We build small robot arms and want our own strain wave gear reducer for the wrist joints, made for us under contract. The ones we buy cost too much and arrive late. We need 12,000 a year at about €130 each ex works. The maker is a precision turning and grinding shop. Two limits there: they have no gear hobs finer than module 0.2, and their moulder won't go below 0.4 mm of plastic.

Ratio is a nominal 100 to 1; one either way is fine. It has to carry 7.8 N m in normal running and survive 54 N m in a crash. The arm hangs straight off the output with no other bearing, so also 74 N m of tilt. Play at the output should stay under 1 arc minute. The servo is 50 W, 0.16 N m at 3,000 rpm. Keep the whole thing under 35 mm long with everything fitted, and under 0.5 kg. It works indoors, 0 to 40 °C, at any angle, and no grease may creep out past the output or between the parts.

These are fixed. The housing has a 70 H7 bore with a flat floor and eight M3 bolts on a 64 mm circle. Midway between bolts, on that circle, are two opposite pockets, 7 mm wide and 2.5 deep, that you may use. The arm link has a 50 H7 recess and M3 bolts on a 44 mm circle: twelve places 30° apart, every third left free, so eight bolts. In its middle is a blind hole, 20 mm across and 12 deep. Housing and link each bring an O-ring for the joint with your part. The motor shaft is 8 mm with a 3 mm DIN 6885 key, a shoulder 11.5 mm above the housing floor and an end screw, and runs true to the housing within 0.01 mm. Whatever sits on the shaft we fit from the link side, before the link goes on. Cables run outside the joint.

# The design

**What the joint asks**

Three loads matter. At 7.8 N m and ratio 101 the input needs 7.8 / 101 = 0.077 N m before losses. The servo gives 0.16, so the gear may be as poor as 48% efficient. The crash torque of 54 N m goes through the thin gear wall and both bolt circles. The 74 N m of tilt goes through the output bearing, which has to be part of the reducer.

The link's bolts on the 44 mm circle carry the crash torque by friction: 54 / 0.022 = 2,455 N, or 2.05 kN of preload on each of eight bolts at a friction of 0.15. A class 12.9 M3 takes about 3.8 kN. The housing bolts, on a larger circle, have it easier.

**A hat, because the bolts are far out**

The flexible gear can be a cup, closed by a floor inside the tube, or a hat, whose end turns outward into a brim. A cup would have to pass its torque through bolts inside the tube, at about 10 mm radius. That is 5.4 kN by friction, or 4.5 kN of preload on each of eight M3 bolts, more than they take. The hat's brim reaches the 64 mm circle, where the housing bolts clamp it against the bearing's outer ring. So the flexspline and outer ring stand still, and the circular spline is the output.

The centre stays open at the rear, and the wave generator goes in from the toothed end, as the customer wants to fit it.

**Teeth between the bolts and the bore**

With two lobes, the gears differ by two teeth. I take 200 on the flexspline and 202 on the circular spline: with the flexspline held, 202 / 2 = 101.

The link's bolts limit the diameter. Their 3.5 mm holes come in to 20.25 mm radius. At module 0.2 the circular spline's datum radius would be 202.8 × 0.2 / 2 = 20.28 mm, already in the holes. At module 0.175 it is 17.75 mm, with the tooth roots at 17.9, which leaves 2.3 mm of iron. Module 0.175 is finer than the shop's hobs, so the circular spline is broached and the flexspline's teeth, with the brim behind them, are shaped.

The flanks are double arcs and engage 0.245 mm deep when the lobes push the flexspline out by one module. The flank play is 0.001 mm, which at 17.7 mm radius is 0.2 arc minute. Ball and race fits add to that.

**The thin wall**

The flexspline is 42CrMo4 at about 40 HRC. Its bore is 34 mm, with 0.41 mm under the tooth roots, 0.22 in the tube and 0.18 in a band before the bend. The band is the weakest place in torsion: 54,000 / (2π × 17.09² × 0.18) = 163 MPa of shear. The diaphragm is 0.34 mm at its inner edge, 0.20 midway and 0.29 at its outer edge. It sits behind a 2 mm recess, so it can move even against a flat housing floor, and the inner ring stays 0.8 mm clear of it.

The lobes open the tube as a cone: 0.175 mm over some 17 mm, or 1 in 100. In front of the balls the teeth fall away by the same slope, so they don't bind at the mouth.

From solid bar this hat would start as 710 g of steel (70 mm across, 23.5 long), nearly all of it swarf. At 12,000 a year a forging die is the better buy. The forging is turned and toothed while its wall is thick enough to stand the cutting, then quenched and tempered, then ground thin from the inside. That asks for a straight bore, and for teeth that run out into the open above the tube.

**One row of rollers for the tilt**

Even if I used the whole 35 mm, two thin deep-groove bearings could be only about 6 mm wide each. With centres 6 mm apart, 74 N m puts 12.3 kN on each, more than such thin bearings stand. An angular-contact pair has a better lever but adds rings and ground tracks, which works against the price. I use crossed rollers: 44 of 3.5 × 3.4 mm on a 50 mm circle, each at right angles to the next. A 45th won't go in, since 45 × 3.5 = 157.5 mm and the circle is 157.1 round.

Under tilt the worst roller carries about 74,000 / (0.707 × 11 × 25) = 380 N. The flanks bear on 2.1 mm of its length, which gives about 2,000 MPa of contact pressure. Hardened raceways stand 4,000 statically.

Both rings are one-piece 100Cr6 with ground V-grooves, induction hardened. The rollers enter through a 5.5 mm radial hole; a crossed roller measures 4.7 mm corner to corner. A plug closes the hole and carries the missing piece of raceway, and a spring pin holds it.

The inner ring is turned from tube. The circular spline is ductile iron from continuous-cast tube, which is cheap to buy and to broach. A ground 38 mm spigot centres it on the inner ring.

**The wave generator**

An Oldham coupling would forgive a shaft that runs out, but it adds pieces and length. This shaft is true to 0.01 mm, so cam and hub are one piece of C45 with a keyed 8 mm bore. The lobes stand 0.195 mm over the mean circle: 0.175 for the teeth, the rest for play in the balls and the outer race's fit.

The bearing's races are ground round and take their oval from the cam, so they must be thin. At 0.75 mm the inner race bends to 210,000 × 0.375 × 3 × 0.195 / 13.07² = 270 MPa; twice the wall would nearly double that. Between them run 22 balls of 3.175 mm. The moulded cage's prongs are 0.48 mm at their thinnest. With 23 balls they would be 0.30, under the moulder's 0.4.

**Keeping the grease in**

A bought 49 × 58 × 5 lip seal in NBR closes the front. O-rings sit under the brim, round the spigot and on the loading plug. The two mounting faces are sealed by O-rings in the customer's own grooves. There are no cables.

**Assembly**

Nest the rings, feed the rollers, and fit the plug, its pin and the seal. Then the circular spline goes on with four low-head screws, sunk 1.1 mm below the output face in the four places the link leaves free. The flexspline enters from the rear and gets two screws, whose heads use the housing's pockets. A collet lines up both 70 mm rims first, because the housing's one bore takes both. These six screws only hold the unit together until it is bolted in.

The wave generator is built apart: races, balls, cage from the rear, then the cam pressed in behind it, whose flange shuts the cage in. It ships loose.

**Check against the brief**

- Ratio: met, 101.
- 7.8 N m from the servo: to be tested. I expect about 0.12 N m at the input, against 0.16.
- 54 N m crash: to be tested. Static shear is low, but flexing adds an estimated 230 MPa at the foot of the band, and together they use about nine tenths of the fatigue limit. This is the tightest place in the design. Before release its stress has to be worked out, notch included, and the band or bend reshaped if it is over.
- 74 N m tilt: met by calculation: 2,000 MPa on the rollers against 4,000, room for four times the load, preload included. It adds 4 × 74 / (8 × 0.044) = 840 N to the worst link bolt; with the crash's 2,050 N that is 2,890 of 3,800.
- Play under 1 arc minute: to be tested; the teeth alone give 0.2, and the fits still have to be added up.
- 3,000 rpm, 0 to 40 °C and grease tightness at any angle: to be tested. Between the teeth and the screw pockets the link's O-ring has a land only 0.8 mm wide, so the customer has to confirm a groove centred on 36.6 mm.
- Length: met, 31.5 mm of 35 from the rear screw heads to the hub's end; the shaft's end screw must add less than 3.5.
- Mass: met, about 0.4 kg against 0.5.
- Housing and shaft: the shaft is met. The hub's rear end sits on the shaft's shoulder, at 11.5 mm. The tightest housing is missed: two h5 rims 0.007 mm out of line can need 70.007 mm, so both must be ground to g5.
- Link: it fits, and the 14 mm hub stands 6 mm into its hole. Its flat face leaves the flexspline's moving edge only 0.2 mm of room, which is to be tested.
- €130: not costed. The forged hat, tube stock, iron gear, one-piece cam and bought rollers, balls and seal serve it. The shop has yet to quote.

What I accept: the plug belongs to its own outer ring, the circular spline is paired with its inner ring, and the rollers are chosen by gauge for 0.002 mm of preload. So a worn unit is exchanged whole. Still open: the rigid cam passes any shaft run-out straight into the mesh, and the housing's fit, with the rims at g5, adds up to (0.030 + 0.023) / 2 = 0.027 mm. If that costs too much play, an Oldham coupling must go in.

design.py (build123d, millimetres) builds the pieces and their assembly, and ends with product, the parts list, where each made piece names the folder of its shop programs. Its other words: bodies: what moves as one, the first standing still; joins: how the copies of a body hold; joints: a tree, each at 0 in the pose drawn; after: joints that move first; loose: taken away before the rest moves; flexible: thin and springy; couples: gears, screws, belts and cables; order: each copy with the way it comes from, and how far; show: about six seconds of the product at work; part_of: the larger machine; yearly: how many are made in a year; spec: the ratings, loads, sizes and flows of such a product; turn: leaves its place by turning; tolerances: datums, sizes and fits that matter, by piece.

FILE: design.py
"""Hat-type strain wave gear unit, frame 14, ratio 100, with a crossed roller output bearing.


Pieces of the ring unit have z along the axis, from the brim's rear face.
Pieces of the wave generator have z along the axis, from the plane of the balls.
In use both rings are bolted to the host, whose motor shaft carries the cam and locates it lengthwise.
Motor, brake, encoder, cables and the O-rings of the two mounting faces belong to the host.
The lithium grease that covers balls, rollers and teeth is left off."""
from math import asin, atan2, cos, degrees, pi, radians, sin, sqrt, tan

from build123d import *


# Axial stack
BRIM_T = 2.4
OUTER_W = 14.1
STEP = 7.0
SPLINE_W = 6.0
OUTER_FRONT = BRIM_T + OUTER_W
LENGTH = OUTER_FRONT + STEP
INNER_FRONT = LENGTH - SPLINE_W
INNER_REAR = BRIM_T + 0.8  # room for the diaphragm to flex
EDGE = 0.3  # edge break and lead-in

# Housing face of frame 14: 8 x M3 on PCD 64. Brim and outer ring are both ground to 70 h5, and the host's one bore holds the two
OUTER_D = 70.0
OUTER_EDGE = 0.5
HOUSING_PCD = 64.0
HOUSING_HOLES = 8
BOLT_HOLE = 3.5
HOUSING_SINK = 3.9
REAR_SCREWS = 2

# Output face of frame 14: pilot 50 h7, 8 x M3 on PCD 44, and four retaining screws between them
SPLINE_D = 50.0
SPLINE_EDGE = 0.5
OUTPUT_PCD = 44.0
OUTPUT_HOLES = 12
OUTPUT_SINK = 4.2
FRONT_SCREWS = 4
POCKET_W = 6.0
POCKET_DEPTH = 3.1
POCKET_EDGE = 0.3
SPIGOT_D, SPIGOT_L, SPIGOT_PLAY = 38.0, 2.0, 0.005  # centres the teeth on the bearing; spigot and bore are ground, and paired by gauge within 0.003

# Retaining screws, low head, DIN 7984 M3 x 6, and the tapped holes
SCREW_D, SCREW_PITCH, SCREW_L = 3.0, 0.5, 6.0
HEAD_D, HEAD_H, HEAD_R = 5.5, 2.0, 0.5
SOCKET_AF, SOCKET_DEPTH, SOCKET_SINK, SOCKET_CONE = 2.0, 1.5, 2.9, 120
THREAD_DEPTH, TAP_DRILL_DEPTH, THREAD_SINK = 5.0, 6.0, 3.2
TAP_DRILL = SCREW_D - SCREW_PITCH
DRILL_POINT = 140

# Crossed roller bearing
ROLLER_PCD = 50.0
ROLLERS, ROLLER_D, ROLLER_L, ROLLER_EDGE = 44, 3.5, 3.4, 0.15
ROLLER_PRELOAD = 0.002  # opposite flanks stand this much closer than a roller is thick
RACEWAY_Z = BRIM_T + 5.7
VEE = (ROLLER_D - ROLLER_PRELOAD) / sqrt(2)  # from the pitch circle to the apex of each V-groove
RELIEF_W = 1.0  # run-out for the grinding wheel at each apex
OUTER_BORE = 51.0
INNER_BORE, PILOT_DEPTH = 37.0, 4.0
PLUG_D, PLUG_PLAY, PLUG_SINK, PLUG_BELOW = 5.5, 0.005, 6.1, 0.4
PLUG_ANGLE = -45.0  # from the upper rear screw
DIMPLE_D = 2.5
PIN_D, PIN_PCD, PIN_SINK = 2.0, 65.5, 2.4
PIN_L, PIN_WALL, PIN_SLIT = 10.0, 0.4, 0.2  # spring pin ISO 8752

# Seals
SEAL_BORE, SEAL_D, SEAL_W = 49.0, 58.0, 5.0
SEAL_FACE_D, SEAL_STEP = 57.2, 0.2  # the rim lies a step below the face
SEAT_R = 0.5  # corner of the seal's seat
SEAL_LEAD = 0.8  # length of the lead-in that the lips pass
LIP_GRIP, SEAL_GRIP = 0.1, 0.25  # the lip a side, and the rubber rim's oversize to DIN 3760
CASE_T, CASE_COVER = 0.4, 0.6  # steel case, and the rubber over it
GARTER_D, GARTER_PCD, GARTER_Z = 1.2, 52.2, 1.5
BRIM_ORING, BRIM_CORD = 54.0, 1.0
BRIM_GROOVE_W, BRIM_GROOVE_DEPTH = 1.4, 0.75
PLUG_ORING, PLUG_CORD, PLUG_GROOVE_W, PLUG_GROOVE_X = 4.0, 1.0, 1.4, 29.7  # shuts the loading hole inside of the pin
SPIGOT_CORD, SPIGOT_RECESS_D, SPIGOT_RECESS_DEPTH = 0.6, 39.6, 0.45

# Teeth, of double-arc form. The cam's two lobes push the flexspline out by one module, into full mesh at two opposite zones.
# With the wave generator out, the crossing tips keep it 0.07 oval; it is drawn round, as made
MODULE, PRESSURE_ANGLE, SHIFT = 0.175, 12, 0.4  # the angle holds on the datum circle, where the two arcs of a flank meet
FLEX_TEETH = 200
FIRST_GAP = 180 / FLEX_TEETH  # on +x the flexspline has a tooth, and the circular spline a gap
RIGID_TEETH = FLEX_TEETH + 2
RATIO = RIGID_TEETH / (RIGID_TEETH - FLEX_TEETH)  # 101 with the flexspline held; -100 with the circular spline held
FLEX_DATUM_D = MODULE * (FLEX_TEETH + 2 * SHIFT)
RIGID_DATUM_D = MODULE * (RIGID_TEETH + 2 * SHIFT)
ADDENDUM = 0.7 * MODULE  # the teeth engage twice as deep
TIP_ARC, FOOT_ARC = 1.4 * MODULE, 1.6 * MODULE  # radii of a flank's convex and hollow part
BACKLASH = 0.001
FLEX_TIP_D, RIGID_TIP_D = FLEX_DATUM_D + 2 * ADDENDUM, RIGID_DATUM_D - 2 * ADDENDUM
TOOTH_L, TOOTH_LEAD, TOOTH_RUNOUT = 6.5, 0.5, 1.5
TOOTH_TAPER = 1 / 100  # the lobes open the tube as a cone; in front of the balls its teeth fall away by the same slope

# Flexspline wall
FLEX_BORE = 34.0
FLEX_FRONT = LENGTH - 0.2
FLEX_MOUTH_D, FLEX_MOUTH_L, FLEX_END_D = 34.2, 0.4, 34.6  # lead-in for the wave generator, and the end face's outside
TUBE_T, BAND_T, BAND_L, BAND_BLEND = 0.22, 0.18, 1.8, 0.6  # tube, and its thinned band before the bend
BEND_R = 1.4
RECESS_D, RECESS_DEPTH, RECESS_R = 48.0, 2.0, 0.6  # rear pilot 48 H7 of frame 14
DIAPHRAGM_T = (0.34, 0.2, 0.29)  # inner edge, middle, outer edge

# Wave generator
CAM_D = 25.4
RACE_W, RACE_T = 6.0, 0.75
RACE_LEAD, RACE_EDGE = 0.35, 0.1  # lead-ins of the races' seats, and the inner race's front edge
RACE_PLAY = 0.02  # outer race in the flexspline's bore
RACE_GRIP = 0.015  # as on a k5 seat; the inner race is ground this much small all through, and comes to size on the cam
BALLS = 22  # under the grease; one more would leave the cage's prongs too thin to mould
FIRST_BALL = 180 / BALLS  # the cage has a prong at each end of its x axis
BALL_D, BALL_PLAY = 3.175, 0.01  # 1/8 inch; their grade sets the teeth's backlash
LOBE = MODULE + BALL_PLAY + RACE_PLAY / 2  # height of the cam's lobes over its mean circle
BALL_PCD = (CAM_D + FLEX_BORE) / 2
TRACK_R = 0.52 * BALL_D
HUB_D, HUB_H, HUB_EDGE, HUB_FILLET = 14.0, 6.5, 0.5, 0.5
BOSS_H = 5.5
HUB_FRONT, HUB_REAR = RACE_W / 2 + HUB_H, -RACE_W / 2 - BOSS_H
SHOULDER_D, SHOULDER_H = 27.2, 0.3  # stop for the inner race
FLANGE_D, FLANGE_T, FLANGE_EDGE = 31.2, 0.8, 0.2  # keeps the cage in, and covers all of its back
SHAFT_D, KEY_W, KEY_TOP = 8.0, 3.0, 5.4  # motor shaft 8 H7, key DIN 6885 3 x 3
MOUTH_D, MOUTH_L = 9.2, 1.6
CAGE_T, CAGE_BACK, CAGE_TIP, CAGE_DRAFT = 1.6, 3.0, 1.3, 1.0  # back and tips from the plane of the balls
CAGE_POCKET = 3.5  # the balls lead and lag as the oval passes
FITTED_Z = FLEX_FRONT - 0.3 - RACE_W / 2  # plane of the balls once the wave generator is in

# Ratings in N m: at the output, on its bearing, and of the host's 50 W servo
RATED_TORQUE, MOMENTARY_TORQUE, TILT_MOMENT, MOTOR_TORQUE = 7.8, 54, 74, 0.16

UNIT_TURN = 95.0  # upper rear screw, from +x
OUTPUT_TEETH = -15  # first front screw, in whole teeth from the upper rear screw
GENERATOR_X, GENERATOR_Y, KEY_TURN = 22.3, -33.6, 207.0


def band(d0, d1, z0, z1, mode=Mode.ADD):
    """A rectangle of a half section, between two diameters and two heights."""
    return Polygon((d0 / 2, z0), (d1 / 2, z0), (d1 / 2, z1), (d0 / 2, z1), align=None, mode=mode)


def corners(section, *places):
    """The corners of a half section at the given (diameter, height)."""
    return [section.vertices().sort_by_distance((d / 2, z, 0))[0] for d, z in places]


def raceway_section(mode):
    """Both V-grooves of the crossed roller bearing, with their reliefs."""
    with Locations((ROLLER_PCD / 2, RACEWAY_Z)):
        RegularPolygon(VEE, 4, mode=mode)
        Rectangle(2 * VEE, RELIEF_W, mode=mode)


def point_length(d):
    return d / 2 / tan(radians(DRILL_POINT / 2))


def tapped_hole():
    """The room of a blind M3 hole, from z = 0 down."""
    with BuildPart() as hole:
        with BuildSketch(Plane.XZ):
            Polygon((0, 0), (0, -TAP_DRILL_DEPTH - point_length(TAP_DRILL)), (TAP_DRILL / 2, -TAP_DRILL_DEPTH),
                    (TAP_DRILL / 2, -THREAD_DEPTH), (SCREW_D / 2, -THREAD_DEPTH),
                    (SCREW_D / 2, (SCREW_D - THREAD_SINK) / 2), (THREAD_SINK / 2, 0), align=None)
        revolve(axis=Axis.Z)
    return hole.part


def gap_arcs(teeth, datum_d, side):
    """The five arcs of the tooth gap on +x, each by three points, from just over one tip to the next.
    side is 1 for outer teeth, -1 for inner."""
    datum, lean = datum_d / 2, radians(PRESSURE_ANGLE)
    half = (pi * datum_d / teeth + BACKLASH) / 4

    def flank(radius, height):
        """(height over the datum, half width) along an arc that starts on the datum."""
        end = asin(sin(lean) + height / radius)
        return [(radius * (sin(a) - sin(lean)), half + radius * (cos(lean) - cos(a))) for a in (lean, (lean + end) / 2, end)], end

    tip, _ = flank(TIP_ARC, ADDENDUM + MODULE / 8)
    foot, slope = flank(-FOOT_ARC, -ADDENDUM)
    depth, width = foot[-1]
    one_side = [*tip[::-1], *foot[1:]]
    gap = [*((h, -w) for h, w in one_side), (depth - width * (1 - sin(slope)) / cos(slope), 0), *one_side[::-1]]
    points = [((datum + side * h) * cos(w / datum), (datum + side * h) * sin(w / datum)) for h, w in gap]
    return [points[k:k + 3] for k in range(0, len(points) - 1, 2)]


def gap_section(teeth, datum_d, side):
    arcs = gap_arcs(teeth, datum_d, side)
    with BuildSketch() as gap:
        with BuildLine():
            for arc in arcs:
                ThreePointArc(*arc)
            Line(arcs[-1][-1], arcs[0][0])
        make_face()
    return gap.sketch


def cam_point(angle):
    """The point of the cam's oval whose normal lies at that angle from the long axis. The oval is as long round as its mean circle."""
    a = radians(angle)
    out, along = CAM_D / 2 + LOBE * cos(2 * a), -2 * LOBE * sin(2 * a)
    return out * cos(a) - along * sin(a), out * sin(a) + along * cos(a)


def make_outer_ring():
    front, rear = Location((0, 0, OUTER_FRONT)), Location((0, 0, BRIM_T), (180, 0, 0))
    with BuildPart() as ring:
        with BuildSketch(Plane.XZ) as section:
            band(OUTER_BORE, OUTER_D, BRIM_T, OUTER_FRONT)
            band(0, SEAL_D, OUTER_FRONT - SEAL_W, OUTER_FRONT, Mode.SUBTRACT)
            chamfer(corners(section, (OUTER_D, OUTER_FRONT)), OUTER_EDGE)
            chamfer(corners(section, (OUTER_D, BRIM_T), (SEAL_D, OUTER_FRONT), (OUTER_BORE, BRIM_T)), EDGE)
            fillet(corners(section, (SEAL_D, OUTER_FRONT - SEAL_W)), SEAT_R)
            band(BRIM_ORING, BRIM_ORING + 2 * BRIM_GROOVE_W, BRIM_T, BRIM_T + BRIM_GROOVE_DEPTH, Mode.SUBTRACT)
            raceway_section(Mode.SUBTRACT)
        revolve(axis=Axis.Z)
        # Mounting holes
        with Locations(front, rear), PolarLocations(HOUSING_PCD / 2, HOUSING_HOLES, 180 / HOUSING_HOLES):
            CounterSinkHole(BOLT_HOLE / 2, HOUSING_SINK / 2, counter_sink_angle=90)
        # Threads for the brim's retaining screws
        with Locations(rear), PolarLocations(HOUSING_PCD / 2, REAR_SCREWS):
            add(TAPPED_HOLE, mode=Mode.SUBTRACT)
        # Loading hole for the rollers, and the hole for the plug's pin
        with BuildSketch(Plane.XY.offset(RACEWAY_Z).rotated((0, 0, PLUG_ANGLE))):
            Polygon((SEAL_BORE / 2, 0), (OUTER_D / 2, 0), (OUTER_D / 2, PLUG_SINK / 2),
                    ((OUTER_D - PLUG_SINK + PLUG_D) / 2, PLUG_D / 2), (SEAL_BORE / 2, PLUG_D / 2), align=None)
        revolve(axis=Axis((0, 0, RACEWAY_Z), Vector(1, 0, 0).rotate(Axis.Z, PLUG_ANGLE)), mode=Mode.SUBTRACT)
        with Locations(front), PolarLocations(PIN_PCD / 2, 1, PLUG_ANGLE):
            CounterSinkHole(PIN_D / 2, PIN_SINK / 2, counter_sink_angle=90)
    return ring.part


def make_inner_ring():
    with BuildPart() as ring:
        with BuildSketch(Plane.XZ) as section:
            Polygon((INNER_BORE / 2, INNER_REAR), (SEAL_BORE / 2, INNER_REAR), (SEAL_BORE / 2, INNER_FRONT - SEAL_LEAD),
                    (SEAL_BORE / 2 - EDGE, INNER_FRONT), (INNER_BORE / 2, INNER_FRONT), align=None)
            band(0, SPIGOT_D, INNER_FRONT - PILOT_DEPTH, INNER_FRONT, Mode.SUBTRACT)
            band(0, SPIGOT_RECESS_D, INNER_FRONT - SPIGOT_RECESS_DEPTH, INNER_FRONT, Mode.SUBTRACT)
            chamfer(corners(section, (INNER_BORE, INNER_REAR), (SEAL_BORE, INNER_REAR)), EDGE)
            raceway_section(Mode.SUBTRACT)
        revolve(axis=Axis.Z)
        with Locations((0, 0, INNER_FRONT)), PolarLocations(OUTPUT_PCD / 2, OUTPUT_HOLES):
            add(TAPPED_HOLE, mode=Mode.SUBTRACT)
    return ring.part


def make_loading_plug():
    """Lies along +x, where it sits in the outer ring; its inner end is a part of the raceway."""
    top, radius = OUTER_D / 2 - PLUG_BELOW, (PLUG_D - PLUG_PLAY) / 2
    with BuildPart() as plug:
        with BuildSketch(Plane.XY.offset(RACEWAY_Z)):
            Polygon((OUTER_BORE / 2, 0), (top - point_length(DIMPLE_D), 0), (top, DIMPLE_D / 2), (top, radius - EDGE),
                    (top - EDGE, radius), (OUTER_BORE / 2, radius), align=None)
            with Locations((PLUG_GROOVE_X, PLUG_ORING / 2)):
                Rectangle(PLUG_GROOVE_W, PLUG_CORD, align=(Align.CENTER, Align.MIN), mode=Mode.SUBTRACT)
        revolve(axis=Axis((0, 0, RACEWAY_Z), (1, 0, 0)))
        with BuildSketch(Plane.XZ):
            raceway_section(Mode.ADD)
        revolve(axis=Axis.Z, mode=Mode.SUBTRACT)
        with Locations((PIN_PCD / 2, 0, RACEWAY_Z)):
            Hole(PIN_D / 2)
    return plug.part


def make_circular_spline():
    spigot, rear = SPIGOT_D - SPIGOT_PLAY, INNER_FRONT - SPIGOT_L
    gap = gap_section(RIGID_TEETH, RIGID_DATUM_D, -1)
    with BuildPart() as spline:
        with BuildSketch(Plane.XZ) as section:
            band(RIGID_TIP_D, SPLINE_D, INNER_FRONT, LENGTH)
            band(RIGID_TIP_D, spigot, rear, INNER_FRONT)
            chamfer(corners(section, (SPLINE_D, LENGTH)), SPLINE_EDGE)
            chamfer(corners(section, (SPLINE_D, INNER_FRONT), (spigot, rear), (RIGID_TIP_D, rear), (RIGID_TIP_D, LENGTH)), EDGE)
        revolve(axis=Axis.Z)
        # Inner teeth
        with BuildSketch():
            with PolarLocations(0, RIGID_TEETH):
                add(gap)
        extrude(amount=LENGTH, mode=Mode.SUBTRACT)
        # Bolt holes
        with Locations((0, 0, LENGTH)), PolarLocations(OUTPUT_PCD / 2, OUTPUT_HOLES):
            CounterSinkHole(BOLT_HOLE / 2, OUTPUT_SINK / 2, counter_sink_angle=90)
        # Screw pockets, open to the rim
        with BuildSketch(Plane.XY.offset(LENGTH)):
            with PolarLocations((OUTPUT_PCD + POCKET_W) / 2, FRONT_SCREWS):
                SlotCenterToCenter(POCKET_W, POCKET_W)
        extrude(amount=-POCKET_DEPTH, mode=Mode.SUBTRACT)
        with BuildSketch(Plane.XY.offset(LENGTH)):
            with PolarLocations((OUTPUT_PCD + POCKET_W) / 2, FRONT_SCREWS):
                SlotCenterToCenter(POCKET_W, POCKET_W + 2 * POCKET_EDGE)
        extrude(amount=-POCKET_EDGE, taper=45, mode=Mode.SUBTRACT)
    return spline.part


def flexspline_wall():
    """The outside of the thin wall as (r, z), from the toothed end to the brim: tube, bend, diaphragm."""
    bore, bend_z, teeth_end = FLEX_BORE / 2, RECESS_DEPTH + BEND_R, FLEX_FRONT - TOOTH_L
    tip, teeth_front = FLEX_TIP_D / 2, FLEX_FRONT - TOOTH_LEAD
    tube = [(FLEX_END_D / 2, FLEX_FRONT), (tip - TOOTH_TAPER * (teeth_front - FITTED_Z), teeth_front), (tip, FITTED_Z), (tip, teeth_end),
            (bore + TUBE_T, teeth_end - TOOTH_RUNOUT), (bore + TUBE_T, bend_z + BAND_L + BAND_BLEND),
            (bore + BAND_T, bend_z + BAND_L)]
    inner, outer = bore + BEND_R, RECESS_D / 2 - RECESS_R
    diaphragm = [(r, RECESS_DEPTH + t) for r, t in zip((inner, (inner + outer) / 2, outer), DIAPHRAGM_T)]
    bend_r = BEND_R - BAND_T
    return tube + [(bore + BAND_T, diaphragm[0][1] + bend_r)], bend_r, diaphragm


def flexspline_gap():
    """The room between two teeth: straight behind the plane of the balls, sinking toward the mouth in front of it."""
    section = Pos(0, 0, FITTED_Z) * gap_section(FLEX_TEETH, FLEX_DATUM_D, 1)
    with BuildPart() as gap:
        extrude(section, amount=TOOTH_L, dir=(0, 0, -1))
        extrude(section, amount=TOOTH_L, dir=(-TOOTH_TAPER, 0, 1))
    return gap.part


def make_flexspline():
    tube, bend_r, diaphragm = flexspline_wall()
    gap = flexspline_gap()
    with BuildPart() as spline:
        with BuildSketch(Plane.XZ) as section:
            with BuildLine():
                Polyline(*tube)
                RadiusArc(tube[-1], diaphragm[0], -bend_r)
                ThreePointArc(*diaphragm)
                Polyline(diaphragm[-1], (OUTER_BORE / 2, BRIM_T), (OUTER_D / 2, BRIM_T), (OUTER_D / 2, 0), (RECESS_D / 2, 0),
                         (RECESS_D / 2, RECESS_DEPTH), (FLEX_BORE / 2, RECESS_DEPTH), (FLEX_BORE / 2, FLEX_FRONT - FLEX_MOUTH_L),
                         (FLEX_MOUTH_D / 2, FLEX_FRONT), tube[0])
            make_face()
            fillet(corners(section, (FLEX_BORE, RECESS_DEPTH)), BEND_R)
            fillet(corners(section, (RECESS_D, RECESS_DEPTH)), RECESS_R)
            chamfer(corners(section, (OUTER_D, 0), (OUTER_D, BRIM_T), (RECESS_D, 0)), EDGE)
        revolve(axis=Axis.Z)
        # Outer teeth
        with PolarLocations(0, FLEX_TEETH, FIRST_GAP):
            add(gap, mode=Mode.SUBTRACT)
        # Mounting holes, and those of the retaining screws
        with PolarLocations(HOUSING_PCD / 2, HOUSING_HOLES, 180 / HOUSING_HOLES):
            Hole(BOLT_HOLE / 2)
        with PolarLocations(HOUSING_PCD / 2, REAR_SCREWS):
            Hole(BOLT_HOLE / 2)
    return spline.part


def make_cam():
    face, flange = RACE_W / 2, -RACE_W / 2 - SHOULDER_H
    with BuildPart() as cam:
        with BuildSketch(Plane.XZ) as section:
            band(SHAFT_D, HUB_D, HUB_REAR, HUB_FRONT)
            band(SHAFT_D, SHOULDER_D, flange, face)
            band(SHAFT_D, FLANGE_D, flange - FLANGE_T, flange)
            fillet(corners(section, (HUB_D, face), (HUB_D, flange - FLANGE_T)), HUB_FILLET)
            chamfer(corners(section, (HUB_D, HUB_FRONT), (HUB_D, HUB_REAR)), HUB_EDGE)
            chamfer(corners(section, (SHAFT_D, HUB_REAR)), EDGE)
            chamfer(corners(section, (FLANGE_D, flange), (FLANGE_D, flange - FLANGE_T)), FLANGE_EDGE)
            chamfer(corners(section, (SHOULDER_D, face)), (SHOULDER_D - CAM_D) / 2 + EDGE)
            Polygon((SHAFT_D / 2, HUB_FRONT - MOUTH_L), (MOUTH_D / 2, HUB_FRONT), (SHAFT_D / 2, HUB_FRONT), align=None, mode=Mode.SUBTRACT)
        revolve(axis=Axis.Z)
        # The oval seat
        with BuildSketch(Plane.XY.offset(-face)):
            with BuildLine():
                Spline(*[cam_point(a) for a in range(0, 360, 10)], periodic=True)
            oval = make_face(mode=Mode.PRIVATE)
            Circle(FLANGE_D / 2)
            add(oval, mode=Mode.SUBTRACT)
        extrude(amount=RACE_W, mode=Mode.SUBTRACT)
        # Keyway, on the long axis
        with BuildSketch(Plane.XY.offset(HUB_REAR)):
            Rectangle(KEY_TOP, KEY_W, align=(Align.MIN, Align.CENTER))
        extrude(amount=HUB_FRONT - HUB_REAR, mode=Mode.SUBTRACT)
    return cam.part


def track_centre(side):
    """Radius at which the centre of a ball track's arc lies: side 1 is the outer race, -1 the inner."""
    return BALL_PCD / 2 + side * ((BALL_D + BALL_PLAY) / 2 - TRACK_R) - (RACE_GRIP / 2 if side < 0 else 0)


def race(bore, outside, side, front_edge):
    """On the cam both races are oval. They are drawn round, as ground, so the lobes stand into the inner one"""
    seat = outside if side > 0 else bore
    with BuildPart() as ring:
        with BuildSketch(Plane.XZ) as section:
            band(bore, outside, -RACE_W / 2, RACE_W / 2)
            chamfer(corners(section, (seat, -RACE_W / 2)), RACE_LEAD)
            chamfer(corners(section, (seat, RACE_W / 2)), front_edge)
            with Locations((track_centre(side), 0)):
                Circle(TRACK_R, mode=Mode.SUBTRACT)
        revolve(axis=Axis.Z)
    return ring.part


def make_inner_race():
    return race(CAM_D - RACE_GRIP, CAM_D - RACE_GRIP + 2 * RACE_T, -1, RACE_EDGE)


def make_outer_race():
    return race(FLEX_BORE - 2 * RACE_T, FLEX_BORE - RACE_PLAY, 1, RACE_LEAD)


def ball_pocket():
    """The room of one ball in the cage, along x: round below, open above, with draft."""
    half, lean = CAGE_POCKET / 2, CAGE_POCKET * tan(radians(CAGE_DRAFT))
    with BuildPart() as pocket:
        with BuildSketch(Plane.YZ):
            Circle(half)
            Polygon((-half, 0), (half, 0), (half + lean, CAGE_POCKET), (-half - lean, CAGE_POCKET), align=None)
        extrude(amount=CAGE_T, both=True)
    return pocket.part


def make_ball_cage():
    """A comb that slides in between the balls and is shut in by the cam's flange; under the grease"""
    lean, pocket = (CAGE_BACK + CAGE_TIP) * tan(radians(CAGE_DRAFT)), ball_pocket()
    inner, outer = (BALL_PCD - CAGE_T) / 2, (BALL_PCD + CAGE_T) / 2
    with BuildPart() as cage:
        with BuildSketch(Plane.XZ):
            Polygon((inner, EDGE - CAGE_BACK), (inner + EDGE, -CAGE_BACK), (outer - EDGE, -CAGE_BACK), (outer, EDGE - CAGE_BACK),
                    (outer - lean, CAGE_TIP), (inner + lean, CAGE_TIP), align=None)
        revolve(axis=Axis.Z)
        with PolarLocations(BALL_PCD / 2, BALLS, FIRST_BALL):
            add(pocket, mode=Mode.SUBTRACT)
    return cage.part


def make_ball():
    with BuildPart() as ball:
        Sphere(BALL_D / 2)
    return ball.part


def make_roller():
    with BuildPart() as roller:
        Cylinder(ROLLER_D / 2, ROLLER_L)
        chamfer(roller.edges().filter_by(GeomType.CIRCLE), ROLLER_EDGE)
    return roller.part


def make_plug_pin():
    with BuildPart() as pin:
        Cylinder(PIN_D / 2, PIN_L, align=(Align.CENTER, Align.CENTER, Align.MIN))
        chamfer(pin.edges().filter_by(GeomType.CIRCLE), PIN_WALL / 2)
        with BuildSketch():
            Circle(PIN_D / 2 - PIN_WALL)
            Rectangle(PIN_D, PIN_SLIT, align=(Align.MIN, Align.CENTER))
        extrude(amount=PIN_L, mode=Mode.SUBTRACT)
    return pin.part


def make_screw():
    with BuildPart() as screw:
        with BuildSketch(Plane.XZ) as section:
            band(0, SCREW_D, -SCREW_L, 0)
            band(0, HEAD_D, 0, HEAD_H)
            chamfer(corners(section, (SCREW_D, -SCREW_L)), EDGE)
            fillet(corners(section, (HEAD_D, HEAD_H)), HEAD_R)
        revolve(axis=Axis.Z)
        with BuildSketch(Plane.XY.offset(HEAD_H)):
            RegularPolygon(SOCKET_AF / 2, 6, major_radius=False)
        extrude(amount=-SOCKET_DEPTH, mode=Mode.SUBTRACT)
        # The socket's countersunk mouth and pointed floor
        for d, z in ((SOCKET_SINK, HEAD_H), (SOCKET_AF - EDGE, HEAD_H - SOCKET_DEPTH)):
            with BuildSketch(Plane.XZ):
                Polygon((0, z - d / 2 / tan(radians(SOCKET_CONE / 2))), (d / 2, z), (0, z), align=None)
            revolve(axis=Axis.Z, mode=Mode.SUBTRACT)
    return screw.part


def case_section(mode):
    """The L-shaped steel case of the lip seal"""
    outside, top = SEAL_D - 2 * CASE_COVER, SEAL_W - CASE_COVER
    rim, inside = outside / 2, GARTER_PCD / 2
    Polygon((rim - CASE_T, 0), (rim, 0), (rim, top - CASE_T), (rim - CASE_T, top), (inside, top), (inside, top - CASE_T),
            (rim - 1.4 * CASE_T, top - CASE_T), (rim - CASE_T, top - 1.4 * CASE_T), align=None, mode=mode)


def make_lip_seal():
    """Closed face outward, with a dust lip; the sprung main lip points at the rollers"""
    shaft, rim = SEAL_BORE / 2, (SEAL_D + SEAL_GRIP) / 2
    wall = CASE_T + 1.5 * CASE_COVER
    with BuildPart() as seal:
        with BuildSketch(Plane.XZ) as section:
            Polygon((rim - wall, 0), (rim, 0), (rim, SEAL_W - SEAL_STEP), (SEAL_FACE_D / 2 + SEAL_STEP, SEAL_W - SEAL_STEP), (SEAL_FACE_D / 2, SEAL_W),
                    (shaft + 1.4, SEAL_W), (shaft + 1.1, SEAL_W - 0.4), (shaft + 0.2, SEAL_W), (shaft, SEAL_W - 0.3),  # dust lip
                    (shaft + 0.7, SEAL_W - 1), (shaft + 0.7, GARTER_Z + 1.4), (shaft - LIP_GRIP, GARTER_Z - 0.2), (shaft + 0.6, 0.5),  # main lip
                    (GARTER_PCD / 2, 0.5), (GARTER_PCD / 2, SEAL_W - wall), (rim - wall, SEAL_W - wall), align=None)
            chamfer(corners(section, (2 * rim, 0)), SEAT_R)
            case_section(Mode.SUBTRACT)
            with Locations((GARTER_PCD / 2, GARTER_Z)):
                Circle(GARTER_D / 2, mode=Mode.SUBTRACT)
        revolve(axis=Axis.Z)
    return seal.part


def make_seal_case():
    with BuildPart() as case:
        with BuildSketch(Plane.XZ):
            case_section(Mode.ADD)
        revolve(axis=Axis.Z)
    return case.part


def cord_ring(bore, cord):
    with BuildPart() as ring:
        Torus((bore + cord) / 2, cord / 2)
    return ring.part


def make_seal_garter():
    return cord_ring(GARTER_PCD - GARTER_D, GARTER_D)


def make_brim_o_ring():
    return cord_ring(BRIM_ORING, BRIM_CORD)


def make_plug_o_ring():
    return cord_ring(PLUG_ORING, PLUG_CORD)


def make_spigot_o_ring():
    return cord_ring(SPIGOT_D, SPIGOT_CORD)


TAPPED_HOLE = tapped_hole()

# Places
CENTRE, FRONT, UP = Vector(0, 0, OUTER_D / 2), Vector(0, -1, 0), Vector(0, 0, 1)
UPRIGHT = Location(CENTRE, (90, 0, 0))
UNIT = UPRIGHT * Rot(0, 0, UNIT_TURN)
PLUG = UNIT * Rot(0, 0, PLUG_ANGLE)
PLUG_WAY = Plane(PLUG).x_dir
LYING = Vector(GENERATOR_X, GENERATOR_Y, -HUB_REAR)
GENERATOR = Location(LYING, (0, 0, KEY_TURN))
ROLLER_TURNS = [360 * (ROLLERS - 1 - k) / ROLLERS for k in range(ROLLERS)]  # from the loading hole; the first one in goes furthest

# The fitter's move: draw the wave generator clear, swing it onto the axis, push it in from the toothed end
DRAW = 32.0
CHORD = CENTRE + FRONT * FITTED_Z - LYING
SWING_AXIS = (UP - FRONT).cross(CHORD).normalized()
SWING = SWING_AXIS.cross(UP).get_angle(SWING_AXIS.cross(FRONT))
SWING_AT = LYING + CHORD / 2 + SWING_AXIS.cross(CHORD) / (2 * tan(radians(SWING / 2)))

# The output stands so that teeth and gaps are in line where the lobes arrive
LONG_AXIS = Plane(GENERATOR).x_dir.rotate(Axis((0, 0, 0), SWING_AXIS), SWING)
LOBE_TURN = (degrees(atan2(LONG_AXIS.Z, LONG_AXIS.X)) - UNIT_TURN) % 180
OUTPUT = UNIT * Rot(0, 0, LOBE_TURN / RATIO + 360 * OUTPUT_TEETH / RIGID_TEETH)

if __name__ == "__main__":
    roller, ball, screw = make_roller(), make_ball(), make_screw()
    assembly = Compound(children=[
        UNIT * make_outer_ring(),  # Outer ring-1
        OUTPUT * make_inner_ring(),  # Inner ring-1
        *[PLUG * Rot(0, 0, a) * Location((ROLLER_PCD / 2, 0, RACEWAY_Z), (0, 45 * (-1) ** k, 0)) * roller for k, a in enumerate(ROLLER_TURNS)],  # Roller
        PLUG * make_loading_plug(),  # Loading plug-1
        PLUG * Location((PLUG_GROOVE_X, 0, RACEWAY_Z), (0, 90, 0)) * make_plug_o_ring(),  # Plug O-ring-1
        PLUG * Pos(PIN_PCD / 2, 0, RACEWAY_Z - PIN_L / 2) * make_plug_pin(),  # Plug pin-1
        UNIT * Pos(0, 0, OUTER_FRONT - SEAL_W) * make_lip_seal(),  # Lip seal-1
        UNIT * Pos(0, 0, OUTER_FRONT - SEAL_W) * make_seal_case(),  # Seal case-1
        UNIT * Pos(0, 0, OUTER_FRONT - SEAL_W + GARTER_Z) * make_seal_garter(),  # Seal garter-1
        OUTPUT * Pos(0, 0, INNER_FRONT - SPIGOT_RECESS_DEPTH / 2) * make_spigot_o_ring(),  # Spigot O-ring-1
        OUTPUT * make_circular_spline(),  # Circular spline-1
        *[OUTPUT * place * Pos(0, 0, LENGTH - POCKET_DEPTH) * screw for place in PolarLocations(OUTPUT_PCD / 2, FRONT_SCREWS)],  # Front screw
        UNIT * Pos(0, 0, BRIM_T + BRIM_GROOVE_DEPTH / 2) * make_brim_o_ring(),  # Brim O-ring-1
        UNIT * make_flexspline(),  # Flexspline-1
        *[UNIT * place * Rot(180, 0, 0) * screw for place in PolarLocations(HOUSING_PCD / 2, REAR_SCREWS)],  # Rear screw
        GENERATOR * make_cam(),  # Cam-1
        GENERATOR * make_inner_race(),  # Inner race-1
        *[GENERATOR * place * ball for place in PolarLocations(BALL_PCD / 2, BALLS, FIRST_BALL)],  # Ball
        GENERATOR * make_ball_cage(),  # Ball cage-1
        GENERATOR * make_outer_race(),  # Outer race-1
    ])


def copies(name, count):
    return [f"{name}-{k + 1}" for k in range(count)]


def running(turn):
    """The input turned so far; balls and rollers roll round at a little under half their inner ring's speed."""
    return {"input": turn, "balls": turn * (1 - BALL_D / BALL_PCD) / 2, "rollers": turn / RATIO * (1 - VEE / ROLLER_PCD) / 2}


SEAL = "radial shaft seal 49 x 58 x 5 NBR"
SCREW = {"bought": "low head socket screw DIN 7984 M3 x 6, precoated with threadlocker", "material": "bolt steel 23MnB4", "finish": "blackened steel", "grams": 0.6,
         "threads": [{"male": True, "d": SCREW_D, "pitch": SCREW_PITCH, "from": [0, 0, 0], "to": [0, 0, -SCREW_L]}]}
product = {
    "name": "Strain wave gear unit, hat type, frame 14, ratio 100",
    "yearly": 12000,
    "part_of": "robot arm joint",
    "pieces": {
        "Outer ring": {"folder": "outer_ring", "material": "bearing steel 100Cr6", "finish": "steel"},
        "Inner ring": {"folder": "inner_ring", "material": "bearing steel 100Cr6", "finish": "steel"},
        "Loading plug": {"folder": "loading_plug", "material": "bearing steel 100Cr6", "finish": "steel"},
        "Circular spline": {"folder": "circular_spline", "material": "ductile iron", "finish": "steel"},
        "Flexspline": {"folder": "flexspline", "material": "alloy steel 42CrMo4", "finish": "steel"},
        "Cam": {"folder": "cam", "material": "steel C45", "finish": "steel"},
        "Inner race": {"folder": "inner_race", "material": "bearing steel 100Cr6", "finish": "steel", "flexible": True},
        "Outer race": {"folder": "outer_race", "material": "bearing steel 100Cr6", "finish": "steel", "flexible": True},
        "Ball cage": {"folder": "ball_cage", "material": "PA6-GF30", "finish": "#6b6a45 plastic"},
        "Ball": {"bought": f"BALL {BALL_D}"},
        "Roller": {"bought": f"cylindrical bearing roller {ROLLER_D} x {ROLLER_L}, hardened and ground, sorted in gauges of 0.001", "material": "bearing steel 100Cr6", "finish": "steel", "grams": 0.25},
        "Plug pin": {"bought": "slotted spring pin ISO 8752 2 x 10", "material": "spring steel", "finish": "blackened steel", "grams": 0.15},
        "Lip seal": {"bought": SEAL, "material": "rubber NBR", "finish": "black rubber", "grams": 2},
        "Seal case": {"bought": SEAL, "material": "steel DC01", "finish": "steel", "grams": 3.6},
        "Seal garter": {"bought": SEAL, "material": "spring steel", "finish": "steel", "grams": 0.6},
        "Brim O-ring": {"bought": "ORING 54x1", "material": "rubber NBR"},
        "Plug O-ring": {"bought": "ORING 4x1", "material": "rubber NBR"},
        "Spigot O-ring": {"bought": "ORING 38x0.6", "material": "rubber NBR"},
        "Front screw": SCREW,
        "Rear screw": SCREW,
    },
    "bodies": {
        "housing": ["Outer ring-1", "Flexspline-1"],
        "output": ["Inner ring-1", "Circular spline-1", "Spigot O-ring-1", *copies("Front screw", FRONT_SCREWS)],
        "rollers": copies("Roller", ROLLERS),
        "generator": ["Outer race-1"],
        "balls": ["Ball cage-1", *copies("Ball", BALLS)],
        "cam": ["Cam-1", "Inner race-1"],
    },
    "joins": [
        ["Plug pin-1", "Outer ring-1", "press"],
        ["Lip seal-1", "Outer ring-1", "press"],
        ["Inner race-1", "Cam-1", "press"],
    ],
    "joints": [
        {"name": "output", "type": "hinge", "on": "housing", "moves": "output", "at": CENTRE + FRONT * RACEWAY_Z, "axis": FRONT},
        {"name": "rollers", "type": "hinge", "on": "housing", "moves": "rollers", "at": CENTRE + FRONT * RACEWAY_Z, "axis": FRONT},
        {"name": "fit", "type": "turn-slide", "on": "housing", "moves": "generator", "at": SWING_AT, "axis": FRONT, "about": SWING_AXIS,
         "range": {"slide": [0, DRAW], "turn": [0, SWING]}, "after": {"fit.slide": DRAW}, "loose": True},
        {"name": "input", "type": "hinge", "on": "generator", "moves": "cam", "at": LYING, "axis": UP},
        {"name": "balls", "type": "hinge", "on": "generator", "moves": "balls", "at": LYING, "axis": UP},
    ],
    # Key, cam, inner race, balls, outer race, flexspline, circular spline: two teeth on for each turn of the cam.
    "couples": [
        {"follows": "output", "drive": "input", "ratio": 1 / RATIO, "between": ["Circular spline-1", "Cam-1"]},
    ],
    "order": [
        {"put": ["Outer ring-1"]},
        {"put": ["Inner ring-1"], "from": FRONT, "travel": 20},
        # Both grooves are measured, and the rollers taken from the gauge that gives the preload
        *[{"put": [name], "turn": {"at": CENTRE, "axis": FRONT, "angle": -a}, "from": PLUG_WAY, "travel": 15} for name, a in zip(copies("Roller", ROLLERS), ROLLER_TURNS)],
        # The plug is the one that was ground to this outer ring
        {"group": "plug", "steps": [{"put": ["Loading plug-1"]}, {"put": ["Plug O-ring-1"], "from": PLUG_WAY, "travel": 10}]},
        {"put": ["@plug"], "from": PLUG_WAY, "travel": 15},
        {"put": ["Plug pin-1"], "from": FRONT, "travel": 20},
        {"put": ["Lip seal-1", "Seal case-1", "Seal garter-1"], "from": FRONT, "travel": 15},
        {"put": ["Spigot O-ring-1"], "from": FRONT, "travel": 10},
        {"put": ["Circular spline-1"], "from": FRONT, "travel": 15},
        {"put": copies("Front screw", FRONT_SCREWS), "from": FRONT, "travel": 15},
        {"put": ["Brim O-ring-1"], "from": -FRONT, "travel": 10},
        # The teeth's end chamfers ease the flexspline in; a collet closes on both ground rims, and holds them within 0.007 until the screws are tight
        {"put": ["Flexspline-1"], "from": -FRONT, "travel": 30},
        {"put": copies("Rear screw", REAR_SCREWS), "from": -FRONT, "travel": 15},
        {"group": "wave generator", "steps": [
            {"put": ["Inner race-1"]},
            {"put": ["Outer race-1"], "from": UP, "travel": 10},
            # A filling jig springs the outer race oval, feeds the balls in where the gap is widest, and spaces them
            *[{"put": [name], "from": UP, "travel": 10} for name in copies("Ball", BALLS)],
            {"put": ["Ball cage-1"], "from": -UP, "travel": 10},
            {"put": ["Cam-1"], "from": -UP, "travel": 20},
        ]},
        {"put": ["@wave generator"], "from": FRONT, "travel": DRAW},
    ],
    "show": [
        {"move": {"fit.slide": DRAW}, "seconds": 0.6},
        {"move": {"fit.turn": SWING}, "seconds": 0.9},
        {"move": {"fit.slide": 0}, "seconds": 0.7},
        {"move": running(360), "seconds": 1, "steady": True},
        {"move": running(60 * RATIO), "seconds": 3.5, "steady": True},
    ],
    "tolerances": {
        "Circular spline": {"features": [{"at": [(SPIGOT_D - SPIGOT_PLAY) / 2, 0, INNER_FRONT - SPIGOT_L / 2], "size": "js5"}]},
        "Inner ring": {"features": [{"at": [SPIGOT_D / 2, 0, INNER_FRONT - SPIGOT_L / 2], "size": "JS5"}]},
    },
    "spec": {
        "grams": 410,
        "mates": [["Outer ring-1", f"PCD {HOUSING_PCD:g}"], ["Circular spline-1", f"PCD {OUTPUT_PCD:g}"]],
        "loads": [{"joint": "output", "newton_metres": MOMENTARY_TORQUE},
                  # The tilting moment as one push on the bolt circle
                  {"on": "Circular spline-1", "newtons": 2000 * TILT_MOMENT / OUTPUT_PCD, "way": -FRONT, "at": CENTRE + FRONT * LENGTH + UP * OUTPUT_PCD / 2}],
        "work": [{"drive": "input", "by": "motor", "out": "output", "travel": 360 / RATIO, "newtons": 1000 * RATED_TORQUE, "rated": 1000 * MOTOR_TORQUE}],
    },
}
